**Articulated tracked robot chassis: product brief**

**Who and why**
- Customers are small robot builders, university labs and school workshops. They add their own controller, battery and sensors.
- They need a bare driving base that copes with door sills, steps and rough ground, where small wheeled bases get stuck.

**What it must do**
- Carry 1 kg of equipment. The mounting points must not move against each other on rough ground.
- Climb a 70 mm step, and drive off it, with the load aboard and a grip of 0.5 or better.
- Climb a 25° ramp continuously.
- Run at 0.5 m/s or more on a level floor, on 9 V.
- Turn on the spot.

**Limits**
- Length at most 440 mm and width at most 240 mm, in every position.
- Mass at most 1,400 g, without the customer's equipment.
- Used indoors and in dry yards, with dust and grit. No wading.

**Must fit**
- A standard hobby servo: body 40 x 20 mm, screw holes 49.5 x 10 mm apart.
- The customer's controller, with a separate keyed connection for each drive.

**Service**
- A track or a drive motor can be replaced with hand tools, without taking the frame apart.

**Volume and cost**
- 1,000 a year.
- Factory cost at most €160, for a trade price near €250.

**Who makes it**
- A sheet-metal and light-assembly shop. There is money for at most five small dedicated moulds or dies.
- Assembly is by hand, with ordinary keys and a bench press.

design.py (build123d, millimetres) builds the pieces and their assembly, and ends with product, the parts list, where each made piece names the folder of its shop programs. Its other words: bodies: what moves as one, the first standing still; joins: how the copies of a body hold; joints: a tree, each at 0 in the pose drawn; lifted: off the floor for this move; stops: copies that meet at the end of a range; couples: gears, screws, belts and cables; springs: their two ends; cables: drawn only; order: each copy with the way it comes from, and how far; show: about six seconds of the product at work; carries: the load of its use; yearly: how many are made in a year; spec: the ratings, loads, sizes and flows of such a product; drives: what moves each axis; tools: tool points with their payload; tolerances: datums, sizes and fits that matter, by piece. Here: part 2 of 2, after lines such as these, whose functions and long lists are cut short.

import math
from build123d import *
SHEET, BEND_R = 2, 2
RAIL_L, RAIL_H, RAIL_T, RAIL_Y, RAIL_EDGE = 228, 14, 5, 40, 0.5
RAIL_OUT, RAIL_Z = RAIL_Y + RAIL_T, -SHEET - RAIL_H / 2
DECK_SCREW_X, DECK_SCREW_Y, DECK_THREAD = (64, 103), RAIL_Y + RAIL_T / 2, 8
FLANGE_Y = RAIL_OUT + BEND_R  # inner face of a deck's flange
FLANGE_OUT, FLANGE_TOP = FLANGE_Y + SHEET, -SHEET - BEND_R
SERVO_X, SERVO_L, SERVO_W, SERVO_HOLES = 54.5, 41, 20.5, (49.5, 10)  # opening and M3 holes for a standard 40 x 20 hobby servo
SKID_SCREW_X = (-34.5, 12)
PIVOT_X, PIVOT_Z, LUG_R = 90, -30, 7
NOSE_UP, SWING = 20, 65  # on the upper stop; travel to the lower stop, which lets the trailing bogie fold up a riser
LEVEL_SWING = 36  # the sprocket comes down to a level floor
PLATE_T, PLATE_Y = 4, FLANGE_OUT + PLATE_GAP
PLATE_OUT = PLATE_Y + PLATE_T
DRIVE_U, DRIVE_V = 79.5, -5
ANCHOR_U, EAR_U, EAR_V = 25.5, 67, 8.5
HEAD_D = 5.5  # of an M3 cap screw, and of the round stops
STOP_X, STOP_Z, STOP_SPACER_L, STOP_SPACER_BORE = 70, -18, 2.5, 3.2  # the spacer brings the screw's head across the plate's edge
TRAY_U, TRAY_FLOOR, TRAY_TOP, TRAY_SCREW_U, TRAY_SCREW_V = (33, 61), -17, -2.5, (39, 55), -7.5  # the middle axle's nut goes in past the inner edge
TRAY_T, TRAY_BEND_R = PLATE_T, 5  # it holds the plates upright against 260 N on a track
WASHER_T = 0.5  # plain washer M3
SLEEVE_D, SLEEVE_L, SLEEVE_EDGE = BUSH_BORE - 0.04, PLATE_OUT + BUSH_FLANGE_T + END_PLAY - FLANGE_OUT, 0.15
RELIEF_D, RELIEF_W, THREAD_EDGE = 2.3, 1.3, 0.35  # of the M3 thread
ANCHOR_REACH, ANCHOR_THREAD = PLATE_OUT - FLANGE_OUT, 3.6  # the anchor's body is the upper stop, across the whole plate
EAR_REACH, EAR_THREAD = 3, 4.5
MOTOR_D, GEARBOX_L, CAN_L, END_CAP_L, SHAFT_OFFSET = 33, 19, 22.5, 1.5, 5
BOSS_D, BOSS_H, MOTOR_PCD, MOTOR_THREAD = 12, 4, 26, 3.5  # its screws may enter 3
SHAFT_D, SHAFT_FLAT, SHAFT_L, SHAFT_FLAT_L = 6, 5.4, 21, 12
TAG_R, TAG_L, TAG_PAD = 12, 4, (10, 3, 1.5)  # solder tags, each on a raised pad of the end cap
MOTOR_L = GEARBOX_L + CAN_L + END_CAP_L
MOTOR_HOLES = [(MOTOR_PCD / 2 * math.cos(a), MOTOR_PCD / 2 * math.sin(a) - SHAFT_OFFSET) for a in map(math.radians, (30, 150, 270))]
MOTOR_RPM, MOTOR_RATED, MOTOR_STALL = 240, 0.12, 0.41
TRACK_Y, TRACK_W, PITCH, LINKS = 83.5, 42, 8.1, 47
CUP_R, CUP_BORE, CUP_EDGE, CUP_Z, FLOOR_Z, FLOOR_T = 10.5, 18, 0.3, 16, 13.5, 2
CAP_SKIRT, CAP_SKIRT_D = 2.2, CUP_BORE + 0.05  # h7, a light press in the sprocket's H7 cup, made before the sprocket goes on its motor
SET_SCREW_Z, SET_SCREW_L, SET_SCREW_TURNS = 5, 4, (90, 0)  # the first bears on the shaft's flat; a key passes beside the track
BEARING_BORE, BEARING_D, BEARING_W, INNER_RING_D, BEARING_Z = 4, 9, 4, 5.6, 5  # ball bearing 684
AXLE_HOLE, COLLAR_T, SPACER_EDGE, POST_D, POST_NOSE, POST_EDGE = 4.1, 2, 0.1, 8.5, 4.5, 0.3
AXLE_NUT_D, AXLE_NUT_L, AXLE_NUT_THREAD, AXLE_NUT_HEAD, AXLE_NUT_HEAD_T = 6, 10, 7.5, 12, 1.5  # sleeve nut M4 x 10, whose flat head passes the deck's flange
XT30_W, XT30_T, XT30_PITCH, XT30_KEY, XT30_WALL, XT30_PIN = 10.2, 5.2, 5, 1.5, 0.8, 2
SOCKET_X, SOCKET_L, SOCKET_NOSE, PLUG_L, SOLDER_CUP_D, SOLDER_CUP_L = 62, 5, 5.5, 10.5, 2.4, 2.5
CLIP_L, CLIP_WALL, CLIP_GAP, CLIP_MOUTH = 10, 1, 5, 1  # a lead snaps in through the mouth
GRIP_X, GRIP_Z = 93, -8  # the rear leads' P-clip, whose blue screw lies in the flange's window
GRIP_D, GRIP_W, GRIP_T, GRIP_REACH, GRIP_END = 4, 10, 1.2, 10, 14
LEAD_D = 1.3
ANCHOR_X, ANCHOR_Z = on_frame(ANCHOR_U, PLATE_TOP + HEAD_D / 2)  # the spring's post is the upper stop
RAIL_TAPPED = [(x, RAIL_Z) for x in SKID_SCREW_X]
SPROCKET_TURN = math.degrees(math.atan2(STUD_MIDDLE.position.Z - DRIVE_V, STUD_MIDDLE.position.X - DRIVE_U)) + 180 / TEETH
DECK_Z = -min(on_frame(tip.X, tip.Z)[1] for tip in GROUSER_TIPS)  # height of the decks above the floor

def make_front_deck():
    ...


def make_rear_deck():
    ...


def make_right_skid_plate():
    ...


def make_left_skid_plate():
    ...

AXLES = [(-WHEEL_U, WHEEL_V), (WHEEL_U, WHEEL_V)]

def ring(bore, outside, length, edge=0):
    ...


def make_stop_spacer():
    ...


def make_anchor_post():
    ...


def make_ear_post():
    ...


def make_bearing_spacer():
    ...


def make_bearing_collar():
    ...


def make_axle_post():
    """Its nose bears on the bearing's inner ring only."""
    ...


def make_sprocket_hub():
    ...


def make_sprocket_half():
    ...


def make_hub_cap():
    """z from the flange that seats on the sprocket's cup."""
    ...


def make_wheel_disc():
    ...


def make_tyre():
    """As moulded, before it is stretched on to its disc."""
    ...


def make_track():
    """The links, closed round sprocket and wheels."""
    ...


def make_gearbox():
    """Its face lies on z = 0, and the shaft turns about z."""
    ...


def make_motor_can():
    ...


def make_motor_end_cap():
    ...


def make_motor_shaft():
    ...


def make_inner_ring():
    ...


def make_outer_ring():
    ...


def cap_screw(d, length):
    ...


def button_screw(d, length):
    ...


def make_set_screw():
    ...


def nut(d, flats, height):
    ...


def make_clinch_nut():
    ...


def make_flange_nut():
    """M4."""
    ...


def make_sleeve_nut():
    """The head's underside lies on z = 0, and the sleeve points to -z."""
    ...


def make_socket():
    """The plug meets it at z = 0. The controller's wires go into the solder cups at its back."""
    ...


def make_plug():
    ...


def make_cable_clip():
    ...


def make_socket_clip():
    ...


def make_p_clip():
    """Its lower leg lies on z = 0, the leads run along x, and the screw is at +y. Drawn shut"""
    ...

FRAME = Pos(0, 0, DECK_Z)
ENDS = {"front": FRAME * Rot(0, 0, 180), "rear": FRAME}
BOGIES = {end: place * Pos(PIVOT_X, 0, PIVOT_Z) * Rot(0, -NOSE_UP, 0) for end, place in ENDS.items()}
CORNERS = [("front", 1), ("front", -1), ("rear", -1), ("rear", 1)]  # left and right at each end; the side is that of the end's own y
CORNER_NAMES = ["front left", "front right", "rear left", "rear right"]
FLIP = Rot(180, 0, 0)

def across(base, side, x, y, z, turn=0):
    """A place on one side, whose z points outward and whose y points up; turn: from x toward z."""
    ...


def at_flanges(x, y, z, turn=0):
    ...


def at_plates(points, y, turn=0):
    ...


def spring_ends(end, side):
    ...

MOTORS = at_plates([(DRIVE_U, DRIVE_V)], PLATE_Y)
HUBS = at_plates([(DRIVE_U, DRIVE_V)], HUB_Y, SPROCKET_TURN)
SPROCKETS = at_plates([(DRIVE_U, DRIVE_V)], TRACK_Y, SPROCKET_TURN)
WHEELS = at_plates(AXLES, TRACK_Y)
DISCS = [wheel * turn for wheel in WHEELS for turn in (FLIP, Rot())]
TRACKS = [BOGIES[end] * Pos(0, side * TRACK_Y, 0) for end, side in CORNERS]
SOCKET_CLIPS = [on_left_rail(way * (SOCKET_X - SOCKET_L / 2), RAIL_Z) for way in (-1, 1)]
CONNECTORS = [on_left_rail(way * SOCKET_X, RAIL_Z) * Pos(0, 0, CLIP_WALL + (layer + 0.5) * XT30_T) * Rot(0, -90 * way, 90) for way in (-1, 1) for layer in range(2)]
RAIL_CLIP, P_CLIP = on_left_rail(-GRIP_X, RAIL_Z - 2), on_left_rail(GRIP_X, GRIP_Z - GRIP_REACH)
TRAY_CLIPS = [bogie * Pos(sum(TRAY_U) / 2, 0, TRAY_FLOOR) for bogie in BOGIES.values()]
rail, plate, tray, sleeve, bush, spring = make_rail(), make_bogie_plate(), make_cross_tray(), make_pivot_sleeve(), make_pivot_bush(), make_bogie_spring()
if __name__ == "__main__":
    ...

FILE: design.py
    gearbox, can, end_cap, shaft = make_gearbox(), make_motor_can(), make_motor_end_cap(), make_motor_shaft()
    hub, half, cap, set_screw = make_sprocket_hub(), make_sprocket_half(), make_hub_cap(), make_set_screw()
    disc, tyre, inner_ring, outer_ring = make_wheel_disc(), make_tyre(), make_inner_ring(), make_outer_ring()
    post, spacer, collar, track = make_axle_post(), make_bearing_spacer(), make_bearing_collar(), make_track()
    anchor_post, ear_post, stop_spacer = make_anchor_post(), make_ear_post(), make_stop_spacer()
    plug, socket, clip, socket_clip = make_plug(), make_socket(), make_cable_clip(), make_socket_clip()
    m3x6, m3x8, m3x10, m4x40 = *[cap_screw(3, length) for length in (6, 8, 10)], cap_screw(4, 40)
    hub_screw, pivot_screw = button_screw(4, 10), button_screw(4, 16)
    clinch_nut, flange_nut, sleeve_nut = make_clinch_nut(), make_flange_nut(), make_sleeve_nut()
    large_washer, m3_washer = ring(4.3, 12, 1), ring(3.2, 7, WASHER_T)
    tray_screws = [(u, TRAY_SCREW_V) for u in TRAY_SCREW_U]
    assembly = Compound(children=[
        *[FRAME * Pos(0, side * DECK_SCREW_Y, 0) * rail for side in (-1, 1)],  # Rail
        ENDS["front"] * make_front_deck(),  # Front deck-1
        ENDS["rear"] * make_rear_deck(),  # Rear deck-1
        FRAME * make_left_skid_plate(),  # Left skid plate-1
        FRAME * make_right_skid_plate(),  # Right skid plate-1
        *[ENDS[end] * Pos(x, side * DECK_SCREW_Y, 0) * m3x8 for end, side in CORNERS for x in DECK_SCREW_X],  # Deck screw
        *[across(FRAME, side, x, RAIL_OUT + SHEET, RAIL_Z) * m3x6 for side in (-1, 1) for x in SKID_SCREW_X],  # Skid screw
        *[place * stop_spacer for place in at_flanges(STOP_X, FLANGE_OUT, STOP_Z)],  # Stop spacer
        *[place * m3x6 for place in at_flanges(STOP_X, FLANGE_OUT + STOP_SPACER_L, STOP_Z)],  # Stop screw
        *[place * FLIP * clinch_nut for place in at_flanges(STOP_X, FLANGE_Y, STOP_Z)],  # Stop nut
        *[place * anchor_post for place in at_flanges(ANCHOR_X, FLANGE_OUT, ANCHOR_Z)],  # Anchor post
        *[place * FLIP * clinch_nut for place in at_flanges(ANCHOR_X, FLANGE_Y, ANCHOR_Z)],  # Anchor nut
        *[place * sleeve for place in at_flanges(PIVOT_X, FLANGE_OUT, PIVOT_Z)],  # Pivot sleeve
        *[place * large_washer for place in at_flanges(PIVOT_X, FLANGE_OUT + SLEEVE_L, PIVOT_Z)],  # Pivot washer
        *[place * pivot_screw for place in at_flanges(PIVOT_X, FLANGE_OUT + SLEEVE_L + 1, PIVOT_Z)],  # Pivot screw
        *[place * FLIP * flange_nut for place in at_flanges(PIVOT_X, FLANGE_Y, PIVOT_Z)],  # Pivot nut
        *[place * socket_clip for place in SOCKET_CLIPS],  # Socket clip
        *[place * socket for place in CONNECTORS],  # Socket
        *[place * plug for place in CONNECTORS],  # Plug
        *[place * clip for place in [RAIL_CLIP, *TRAY_CLIPS]],  # Cable clip
        P_CLIP * make_p_clip(),  # P-clip-1
        across(FRAME, -1, GRIP_X, RAIL_OUT, GRIP_Z) * button_screw(3, 12),  # Clip screw-1
        P_CLIP * Pos(0, GRIP_REACH, 2 * GRIP_T) * m3_washer,  # Clip washer-1
        P_CLIP * Pos(0, GRIP_REACH, 2 * GRIP_T + WASHER_T) * nut(3, HEAD_D, 2.4),  # Clip nut-1
        *[BOGIES[end] * Pos(0, side * (PLATE_Y + PLATE_T / 2), 0) * Rot(90, 0, 0) * plate for end, side in CORNERS],  # Bogie plate
        *[place * bush for place in at_plates([(0, 0)], PLATE_OUT)],  # Pivot bush
        *[bogie * tray for bogie in BOGIES.values()],  # Cross tray
        *[place * m3x10 for place in at_plates(tray_screws, PLATE_OUT)],  # Tray screw
        *[place * FLIP * clinch_nut for place in at_plates(tray_screws, PLATE_Y - TRAY_T)],  # Tray nut
        *[place * FLIP * ear_post for place in at_plates([(EAR_U, EAR_V)], PLATE_Y)],  # Ear post
        *[Plane(a, x_dir=(b - a).cross(Vector(0, 1, 0)), z_dir=b - a).location * spring for a, b in (spring_ends(*corner) for corner in CORNERS)],  # Bogie spring
        *[place * gearbox for place in MOTORS],  # Gearbox
        *[place * can for place in MOTORS],  # Motor can
        *[place * end_cap for place in MOTORS],  # Motor end cap
        *[place * shaft for place in at_plates([(DRIVE_U, DRIVE_V)], PLATE_Y, SPROCKET_TURN)],  # Motor shaft
        *[place * Pos(u, v, PLATE_T + k * WASHER_T) * m3_washer for place in MOTORS for k in range(2) for u, v in MOTOR_HOLES],  # Motor washer
        *[place * Pos(u, v, PLATE_T + 2 * WASHER_T) * m3x8 for place in MOTORS for u, v in MOTOR_HOLES],  # Motor screw
        *[place * hub for place in HUBS],  # Sprocket hub
        *[place * Rot(0, 0, turn) * Pos(tip + SET_SCREW_L, 0, SET_SCREW_Z) * Rot(0, 90, 0) * set_screw for place in HUBS for turn, tip in zip(SET_SCREW_TURNS, (SHAFT_FLAT - SHAFT_D / 2, SHAFT_D / 2))],  # Set screw
        *[place * turn * half for place in SPROCKETS for turn in (FLIP, Rot())],  # Sprocket half
        *[place * Pos(0, 0, FLOOR_Z) * large_washer for place in SPROCKETS],  # Hub washer
        *[place * Pos(0, 0, FLOOR_Z + 1) * hub_screw for place in SPROCKETS],  # Hub screw
        *[place * Pos(0, 0, CUP_Z) * cap for place in SPROCKETS],  # Hub cap
        *[place * disc for place in DISCS],  # Wheel disc
        *[place * tyre for place in DISCS],  # Tyre
        *[place * Pos(0, 0, BEARING_Z) * outer_ring for place in DISCS],  # Bearing outer ring
        *[place * Pos(0, 0, BEARING_Z) * inner_ring for place in DISCS],  # Bearing inner ring
        *[place * Pos(0, 0, -BEARING_Z) * spacer for place in WHEELS],  # Bearing spacer
        *[place * Pos(0, 0, BEARING_Z + BEARING_W) * collar for place in WHEELS],  # Bearing collar
        *[place * post for place in at_plates(AXLES, PLATE_OUT)],  # Axle post
        *[place * Pos(0, 0, BEARING_Z + BEARING_W + COLLAR_T) * m4x40 for place in WHEELS],  # Axle screw
        *[place * FLIP * sleeve_nut for place in at_plates(AXLES, PLATE_Y)],  # Axle nut
        *[place * track for place in TRACKS],  # Track
    ])


def copies(piece, group=0, each=1):
    """The names of a piece's copies in one corner, wheel or end, which has so many of them."""
    return [f"{piece}-{group * each + k + 1}" for k in range(each)]


def every(piece, count):
    return copies(piece, 0, count)


def of(group, **pieces):
    return [name for piece, each in pieces.items() for name in copies(piece.replace("_", " "), group, each)]


def xyz(point):
    return [round(value, 3) for value in point]


def outward(corner):
    return [0, 1 if corner % 2 else -1, 0]


def inward(corner):
    return [-value for value in outward(corner)]


def heading(place, *way):
    return xyz((place * Pos(*way)).position - place.position)


def put(names, way, travel=20):
    return {"put": [names] if isinstance(names, str) else names, "from": way, "travel": travel}


def leads():
    """Two leads for each motor: from its tags over the tray, in a slack bow past the pivot, through a clip on the left rail, to its plug."""
    grips = {"front": RAIL_CLIP * Pos(0, 0, CLIP_WALL + CLIP_GAP / 2), "rear": P_CLIP * Pos(0, 0, GRIP_T + GRIP_D / 2)}
    for k, (end, side) in enumerate(CORNERS):
        bogie, clip, body = BOGIES[end], TRAY_CLIPS[k // 2], f"{end} bogie"
        back, along = heading(bogie, -1, 0, 0), heading(ENDS[end], -1, 0, 0)
        for level in (1, -1):
            y, z = outward(k)[1] * LEAD_D * 0.6, level * LEAD_D * 0.6
            tag = bogie * Pos(DRIVE_U - 1.5, side * (PLATE_Y - MOTOR_L - TAG_L + 1), DRIVE_V - SHAFT_OFFSET + level * TAG_R)
            through = [[body, xyz(tag.position), back]]
            through += [[body, xyz((clip * Pos(x, side * abs(y), CLIP_WALL + CLIP_GAP / 2 + z)).position), back] for x in (CLIP_L / 2, -CLIP_L / 2)]
            through += [["frame", xyz((FRAME * Pos(-along[0] * (PIVOT_X + 19 - y), -10 + y, PIVOT_Z - 9 + z)).position), [0.3 * along[0], -1, 0]]]
            through += [["frame", xyz(grips[end].position + Vector(x * along[0], y, z)), along] for x in (-GRIP_W / 2, GRIP_W / 2)]
            through += [["frame", xyz((CONNECTORS[k] * Pos(level * XT30_PITCH / 2, 0, PLUG_L + SOLDER_CUP_L - 1)).position), along]]
            yield {"d": LEAD_D, "finish": "red plastic" if level > 0 else "black plastic", "through": through}


def wheel_steps(wheel):
    corner = wheel // 2
    discs, tyres = copies("Wheel disc", wheel, 2), copies("Tyre", wheel, 2)
    bearings = [list(rings) for rings in zip(copies("Bearing outer ring", wheel, 2), copies("Bearing inner ring", wheel, 2))]
    outer = {"group": f"outer half {wheel + 1}", "steps": [{"put": discs[1:]}, put(tyres[1], inward(corner), 25)]}
    built = [{"put": discs[:1]}, put(tyres[0], outward(corner), 25), outer, put(f"@outer half {wheel + 1}", outward(corner)),
             put(bearings[0], inward(corner)), put(copies("Bearing spacer", wheel), outward(corner), 30), put(bearings[1], outward(corner)),
             put(copies("Bearing collar", wheel), outward(corner)), put(copies("Axle screw", wheel), outward(corner), 60),
             put(copies("Axle post", wheel), inward(corner), 35)]
    return [{"group": f"wheel {wheel + 1}", "steps": built}, put(f"@wheel {wheel + 1}", outward(corner), 60), put(copies("Axle nut", wheel), inward(corner), 12)]


def frame_steps():
    steps = [{"put": ["Rail-1"]}, put("P-clip-1", [0, 1, 0]), put("Clip screw-1", [0, -1, 0]), put("Clip washer-1", [0, 1, 0]), put("Clip nut-1", [0, 1, 0]),
             put(["Cable clip-1", *every("Socket clip", 2)], [0, 1, 0]), put("Rail-2", [0, 1, 0])]
    for e, end in enumerate(ENDS):
        built = [{"put": [f"{end.capitalize()} deck-1"]}]
        for k in (2 * e, 2 * e + 1):
            built += [put(of(k, Stop_nut=1, Anchor_nut=1), inward(k), 10), put(copies("Pivot sleeve", k), outward(k), 10)]
        steps += [{"group": f"{end} deck", "steps": built}, put(f"@{end} deck", [0, 0, 1], 45), put(copies("Deck screw", e, 4), [0, 0, 1])]
    for side, skid in enumerate(("Left skid plate-1", "Right skid plate-1")):
        steps += [put(skid, outward(side), 30), put(copies("Skid screw", side, 2), outward(side))]
    return steps + [put(name, outward(k)) for k in range(4) for name in of(k, Stop_spacer=1, Stop_screw=1, Anchor_post=1)]


def side_steps(k):
    built = [{"put": copies("Bogie plate", k)}, put(copies("Pivot bush", k), outward(k)), put(copies("Ear post", k), inward(k)),
             put(of(k, Gearbox=1, Motor_can=1, Motor_end_cap=1, Motor_shaft=1), inward(k), 30),
             *[put(copies("Motor washer", 2 * k + layer, 3), outward(k)) for layer in range(2)], put(copies("Motor screw", k, 3), outward(k))]
    return [{"group": f"side {k + 1}", "steps": built}, put(f"@side {k + 1}", outward(k), 70),
            *[put(name, outward(k)) for name in of(k, Pivot_washer=1, Pivot_screw=1)], put(copies("Pivot nut", k), inward(k), 12)]


def tray_steps(e, end):
    built = [{"put": copies("Cross tray", e)}, *[put(copies("Tray nut", k, 2), inward(k)) for k in (2 * e, 2 * e + 1)],
             put(copies("Cable clip", 1 + e), heading(BOGIES[end], 0, 0, 1))]
    return [{"group": f"{end} tray", "steps": built}, put(f"@{end} tray", heading(BOGIES[end], 0, 0, -1), 35)]


def running_gear_steps(k):
    """A sprocket is built and capped on the bench, with its two set screws started, and goes on and off its motor whole."""
    sprocket = [{"put": copies("Sprocket hub", k)},
                *[put(name, heading(HUBS[k] * Rot(0, 0, turn), 1, 0, 0), 10) for name, turn in zip(copies("Set screw", k, 2), SET_SCREW_TURNS)],
                *[put(name, outward(k), 45) for name in of(k, Sprocket_half=2, Hub_washer=1, Hub_screw=1, Hub_cap=1)]]
    return [put(copies("Tray screw", k, 2), outward(k)), put(copies("Bogie spring", k), heading(BOGIES[CORNERS[k][0]], 0, 0, 1)),
            {"group": f"sprocket {k + 1}", "steps": sprocket}, put(f"@sprocket {k + 1}", outward(k), 25),
            *wheel_steps(2 * k), *wheel_steps(2 * k + 1),
            {"put": copies("Track", k), "in_place": "wound"}]  # laid round the wheels open, closed by its last pin, and set by the inner axle


def running(left, right):
    """The four sprockets' angles; the chassis turns on the spot when the two sides run against each other."""
    return {f"{name} drive": angle for name, angle in zip(CORNER_NAMES, (left, right, left, right))}


GEARMOTOR = "gear motor 33 mm, 3 to 12 V DC, 240 rpm at 9 V, 0.12 N m, spur gearbox 29:1"
ANODISED, BLACK_STEEL, TURNING_STEEL = "anodised aluminium", "blackened steel", "free-cutting steel 11SMnPb30"
STOP_STEEL, STOP_HRC = "alloy steel 42CrMo4", 34  # the upper stop takes blows, and is hardened and tempered like a screw of class 10.9


def made(folder, material, finish, **more):
    return {"folder": folder, "material": material, "finish": finish, **more}


def tapped(d, pitch, start, end):
    return {"male": False, "d": d, "pitch": pitch, "from": xyz(start), "to": xyz(end)}


def threaded(d, pitch, start, end):
    return {**tapped(d, pitch, start, end), "male": True}


product = {
    "name": "Articulated four-track robot chassis",
    "yearly": 1000,
    "pieces": {
        "Rail": made("rail", "aluminium 6061-T6", ANODISED, threads=[tapped(3, 0.5, (x, -RAIL_T / 2, z), (x, RAIL_T / 2, z)) for x, z in RAIL_TAPPED]),
        "Front deck": made("front_deck", "aluminium 5052-H32", ANODISED),
        "Rear deck": made("rear_deck", "aluminium 5052-H32", ANODISED),
        "Left skid plate": made("left_skid_plate", "aluminium 5052-H32", ANODISED),
        "Right skid plate": made("right_skid_plate", "aluminium 5052-H32", ANODISED),
        "Bogie plate": made("bogie_plate", "aluminium 6061-T6", ANODISED, threads=[tapped(3, 0.5, (EAR_U, EAR_V, -PLATE_T / 2), (EAR_U, EAR_V, PLATE_T / 2))]),
        "Cross tray": made("cross_tray", "aluminium 5052-H32", ANODISED),
        "Pivot sleeve": made("pivot_sleeve", "stainless steel 303", "stainless steel"),
        "Bogie spring": made("bogie_spring", "spring steel", "steel"),  # coiled from galvanised wire, with no coat of its own
        "Anchor post": made("anchor_post", STOP_STEEL, BLACK_STEEL, threads=[threaded(3, 0.5, (0, 0, -RELIEF_W), (0, 0, -ANCHOR_THREAD))]),
        "Ear post": made("ear_post", TURNING_STEEL, BLACK_STEEL, threads=[threaded(3, 0.5, (0, 0, -RELIEF_W), (0, 0, -EAR_THREAD))]),
        "Stop spacer": made("stop_spacer", TURNING_STEEL, BLACK_STEEL),
        "Sprocket hub": made("sprocket_hub", "aluminium 6061-T6", "aluminium"),
        "Sprocket half": made("sprocket_half", "aluminium A380", "aluminium"),
        "Hub cap": made("hub_cap", "aluminium A380", "aluminium"),
        "Wheel disc": made("wheel_disc", "ABS", "#8d9cb0 plastic"),
        "Tyre": made("tyre", "rubber NR", "black rubber"),
        "Axle post": made("axle_post", "aluminium 7075-T6", "aluminium"),
        "Bearing spacer": made("bearing_spacer", "aluminium 7075-T6", "aluminium"),
        "Bearing collar": made("bearing_collar", "brass C360", "brass"),
        "Track": {"bought": f"standard 1/16 model tank track chain, {LINKS} moulded links on steel pins, {TRACK_W} wide, pitch {PITCH}", "material": "PA6", "finish": "black plastic", "grams": 55},
        "Gearbox": {"bought": GEARMOTOR, "material": "steel", "finish": BLACK_STEEL, "grams": 42,
                    "threads": [tapped(3, 0.5, (u, v, 0), (u, v, -MOTOR_THREAD)) for u, v in MOTOR_HOLES]},
        "Motor can": {"bought": GEARMOTOR, "material": "steel", "finish": "zinc steel", "grams": 50},
        "Motor end cap": {"bought": GEARMOTOR, "material": "PA6", "finish": "white plastic", "grams": 3},
        "Motor shaft": {"bought": GEARMOTOR, "material": "steel", "finish": "steel", "grams": 6},
        "Bearing outer ring": {"bought": "BEARING 684"},
        "Bearing inner ring": {"bought": "BEARING 684"},
        "Pivot bush": {"bought": "flanged plain bush 6 x 8 x 4, flange 12, plastic", "material": "filled pa6 with solid lubricant", "finish": "dark grey plastic", "grams": 0.22},
        **{name: {"bought": "large or penny washer ISO7093 M4, 12 x 1, zinc steel", "material": "steel", "finish": "zinc steel", "grams": 0.77} for name in ("Pivot washer", "Hub washer")},
        **{name: {"bought": "ISO7089 M3"} for name in ("Clip washer", "Motor washer")},
        # Torques: pivot screws 2 N m, axle and hub screws 1.5, M3 screws 0.8, spring posts, set screws and the clip's screw 0.5.
        # All but the pivot screws, whose nuts are serrated, are set with medium threadlocker
        **{name: {"bought": f"ISO4762 {size}", "finish": BLACK_STEEL} for name, size in (
            ("Deck screw", "M3x8"), ("Skid screw", "M3x6"), ("Stop screw", "M3x6"), ("Tray screw", "M3x10"), ("Motor screw", "M3x8"), ("Axle screw", "M4x40"))},
        "Pivot screw": {"bought": "ISO7380 M4x16", "finish": BLACK_STEEL},
        "Hub screw": {"bought": "ISO7380 M4x10", "finish": BLACK_STEEL},
        "Clip screw": {"bought": "button head socket screw M3 x 12, aluminium, anodised blue", "material": "aluminium 7075-T6", "finish": "#2f9fe0 anodised aluminium", "grams": 0.3,
                       "threads": [threaded(3, 0.5, (0, 0, 0), (0, 0, -12))]},
        "Set screw": {"bought": "ISO4026 M3x4"},
        "Clip nut": {"bought": "ISO4032 M3"},
        **{name: {"bought": "CLINCH M3"} for name in ("Stop nut", "Anchor nut", "Tray nut")},
        "Pivot nut": {"bought": "serrated flange nut M4, class 8, zinc plated", "material": "steel, class 8", "finish": "zinc steel", "grams": 1.46,
                      "threads": [tapped(4, 0.7, (0, 0, 0), (0, 0, 4.6))]},
        "Axle nut": {"bought": "sleeve nut M4 x 10, flat head 12, hexagon socket 3, steel", "material": "mild steel S235", "finish": "zinc steel", "grams": 2.8,
                     "threads": [tapped(4, 0.7, (0, 0, -AXLE_NUT_L), (0, 0, AXLE_NUT_THREAD - AXLE_NUT_L))]},
        "Socket": {"bought": "XT30 socket, keyed, 2 poles, solder cups, 500 V, 15 A", "material": "PA6", "finish": "black plastic", "grams": 0.9},
        "Plug": {"bought": "XT30 plug, keyed, 2 poles, solder cups, 500 V, 15 A", "material": "PA6", "finish": "black plastic", "grams": 0.9},
        "Cable clip": {"bought": "self-adhesive open cable clip 5 mm, mouth 1 mm, nylon", "material": "PA6", "finish": "natural white nylon", "grams": 0.2},
        "Socket clip": {"bought": "self-adhesive open cable clip 10 mm, nylon", "material": "PA6", "finish": "natural white nylon", "grams": 0.3},
        "P-clip": {"bought": "nylon P-clip 4 mm, 10 wide, M3, black", "material": "PA6", "finish": "black plastic", "grams": 0.5},
    },
    "bodies": {
        "frame": ["Rail-1"],
        **{f"{end} bogie": of(e, Bogie_plate=2, Pivot_bush=2, Cross_tray=1, Tray_screw=4, Tray_nut=4, Ear_post=2, Gearbox=2, Motor_can=2,
                              Motor_end_cap=2, Motor_screw=6, Motor_washer=12, Bearing_inner_ring=8, Bearing_spacer=4, Bearing_collar=4, Axle_post=4, Axle_screw=4, Axle_nut=4,
                              Track=2) + copies("Cable clip", 1 + e) for e, end in enumerate(ENDS)},
        **{f"{name} sprocket": of(k, Motor_shaft=1, Sprocket_hub=1, Set_screw=2, Sprocket_half=2, Hub_washer=1, Hub_screw=1, Hub_cap=1) for k, name in enumerate(CORNER_NAMES)},
        **{f"{name} {which} wheel": of(2 * k + w, Wheel_disc=2, Tyre=2, Bearing_outer_ring=2) for k, name in enumerate(CORNER_NAMES) for w, which in enumerate(("inner", "middle"))},
    },
    "joins": [
        # Bushes and clinch nuts are drawn as they are once pressed in, without their oversize
        *[[f"Pivot bush-{n}", f"Bogie plate-{n}", "press"] for n in range(1, 5)],
        *[[nut_name, f"Cross tray-{e + 1}", "press"] for e in range(2) for nut_name in copies("Tray nut", e, 4)],
        *[[nut_name, f"{end.capitalize()} deck-1", "press"] for e, end in enumerate(ENDS) for nut_name in of(e, Stop_nut=2, Anchor_nut=2)],
        *[[sleeve_name, f"{end.capitalize()} deck-1", "press"] for e, end in enumerate(ENDS) for sleeve_name in copies("Pivot sleeve", e, 2)],
        *[[f"Hub cap-{n}", f"Sprocket half-{2 * n}", "press"] for n in range(1, 5)],
        # The ribs only centre a bearing; the clamped inner rings keep the wheel between its two shoulders
        *[[f"{piece}-{n}", f"Wheel disc-{n}", "press"] for n in range(1, 17) for piece in ("Tyre", "Bearing outer ring")],
        *[[*copies("Wheel disc", wheel, 2), "glue"] for wheel in range(8)],
        *[[clip, host, "glue"] for clip, host in zip(every("Socket clip", 2) + every("Cable clip", 3), ("Rail-1", "Rail-1", "Rail-1", "Cross tray-1", "Cross tray-2"))],
        *[[f"Socket-{k + 1}", f"Socket clip-{k // 2 + 1}", "clamp"] for k in range(4)],
        *[[f"Plug-{n}", f"Socket-{n}", "press"] for n in range(1, 5)],  # held by its sprung contacts, and pulled by hand
    ],
    "joints": [
        *[{"name": f"{end} pitch", "type": "hinge", "on": "frame", "moves": f"{end} bogie", "at": xyz(bogie.position), "axis": heading(bogie, 0, 1, 0), "range": [0, SWING],
           "lifted": True} for end, bogie in BOGIES.items()],
        *[{"name": f"{name} drive", "type": "hinge", "on": f"{end} bogie", "moves": f"{name} sprocket", "at": xyz(place.position), "axis": [0, -1, 0]}
          for name, (end, _), place in zip(CORNER_NAMES, CORNERS, MOTORS)],
        *[{"name": f"{name} {which} wheel", "type": "hinge", "on": f"{CORNERS[k][0]} bogie", "moves": f"{name} {which} wheel", "at": xyz(WHEELS[2 * k + w].position), "axis": [0, -1, 0]}
          for k, name in enumerate(CORNER_NAMES) for w, which in enumerate(("inner", "middle"))],
    ],
    "couples": [{"follows": f"{name} {which} wheel", "drive": f"{name} drive", "between": [copies("Tyre", 2 * k + w, 2)[w], copies("Sprocket half", k, 2)[w]], "belt": f"Track-{k + 1}"}
                for k, name in enumerate(CORNER_NAMES) for w, which in enumerate(("inner", "middle"))],
    "stops": [{"joint": f"{end} pitch", "at": angle, "between": [f"Bogie plate-{2 * e + 1}", f"{stop}-{2 * e + 1}"]}
              for e, end in enumerate(ENDS) for angle, stop in ((0, "Anchor post"), (SWING, "Stop screw"))],
    # The speed is the free speed at 9 V, not that at the rated torque
    "drives": [{"joint": f"{name} drive", "by": of(k, Gearbox=1, Motor_shaft=1), "rated": MOTOR_RATED, "peak": MOTOR_STALL, "speed": MOTOR_RPM * 6, "brake": False}
               for k, name in enumerate(CORNER_NAMES)],
    "springs": [{"copy": f"Bogie spring-{k + 1}", "from": ["frame", xyz(spring_ends(end, side)[0])], "to": [f"{end} bogie", xyz(spring_ends(end, side)[1])]}
                for k, (end, side) in enumerate(CORNERS)],
    # One rail: 9 V DC (3 to 12 V) from the buyer's controller, which holds the battery, fuse, main switch and four H-bridges, and is not part of the chassis.
    # Each motor takes 0.65 A running and 3.2 A stalled at 12 V, through its own XT30 socket and plug (15 A) and a red and a black lead of 0.34 mm2 (5 A),
    # soldered on before it is fitted: Plug-1 front left, Plug-2 front right, Plug-3 rear left, Plug-4 rear right. There is no brake, encoder, sensor or fan.
    "cables": list(leads()),
    "order": [*frame_steps(), *[step for k in range(4) for step in side_steps(k)],
              *[step for e, end in enumerate(BOGIES) for step in tray_steps(e, end)],
              *[step for k in range(4) for step in running_gear_steps(k)],
              *[put(name, heading(CONNECTORS[k], 0, 0, way), 12) for k in range(4) for name, way in zip(of(k, Socket=1, Plug=1), (-1, 1))]],
    "show": [{"move": running(360, 360), "seconds": 1.5},
             {"move": {**running(540, 540), "front pitch": LEVEL_SWING}, "seconds": 1},
             {"move": {**running(720, 720), "front pitch": 0, "rear pitch": LEVEL_SWING}, "seconds": 1},
             {"move": {**running(900, 900), "rear pitch": 0}, "seconds": 1},
             {"move": running(1260, 540), "seconds": 1.5}],
    "carries": [{"on": ["Front deck-1", "Rear deck-1"], "newtons": 10}],  # the buyer's equipment, an estimate
    "tools": [{"on": "Rear deck-1", "at": [SERVO_X, 0, round(DECK_Z, 1)], "payload_kg": 1}],
    "tolerances": {"Hub cap": {"features": [{"at": [0, CAP_SKIRT_D / 2, -CAP_SKIRT / 2], "size": "h7", "ra": 0.8}]},
                   "Sprocket half": {"features": [{"at": [0, CUP_BORE / 2, (FLOOR_Z + CUP_Z) / 2], "size": "H7", "ra": 0.8}]}},
    "spec": {"size": [395, 210, None], "grams": 1500, "volts": 9},
}
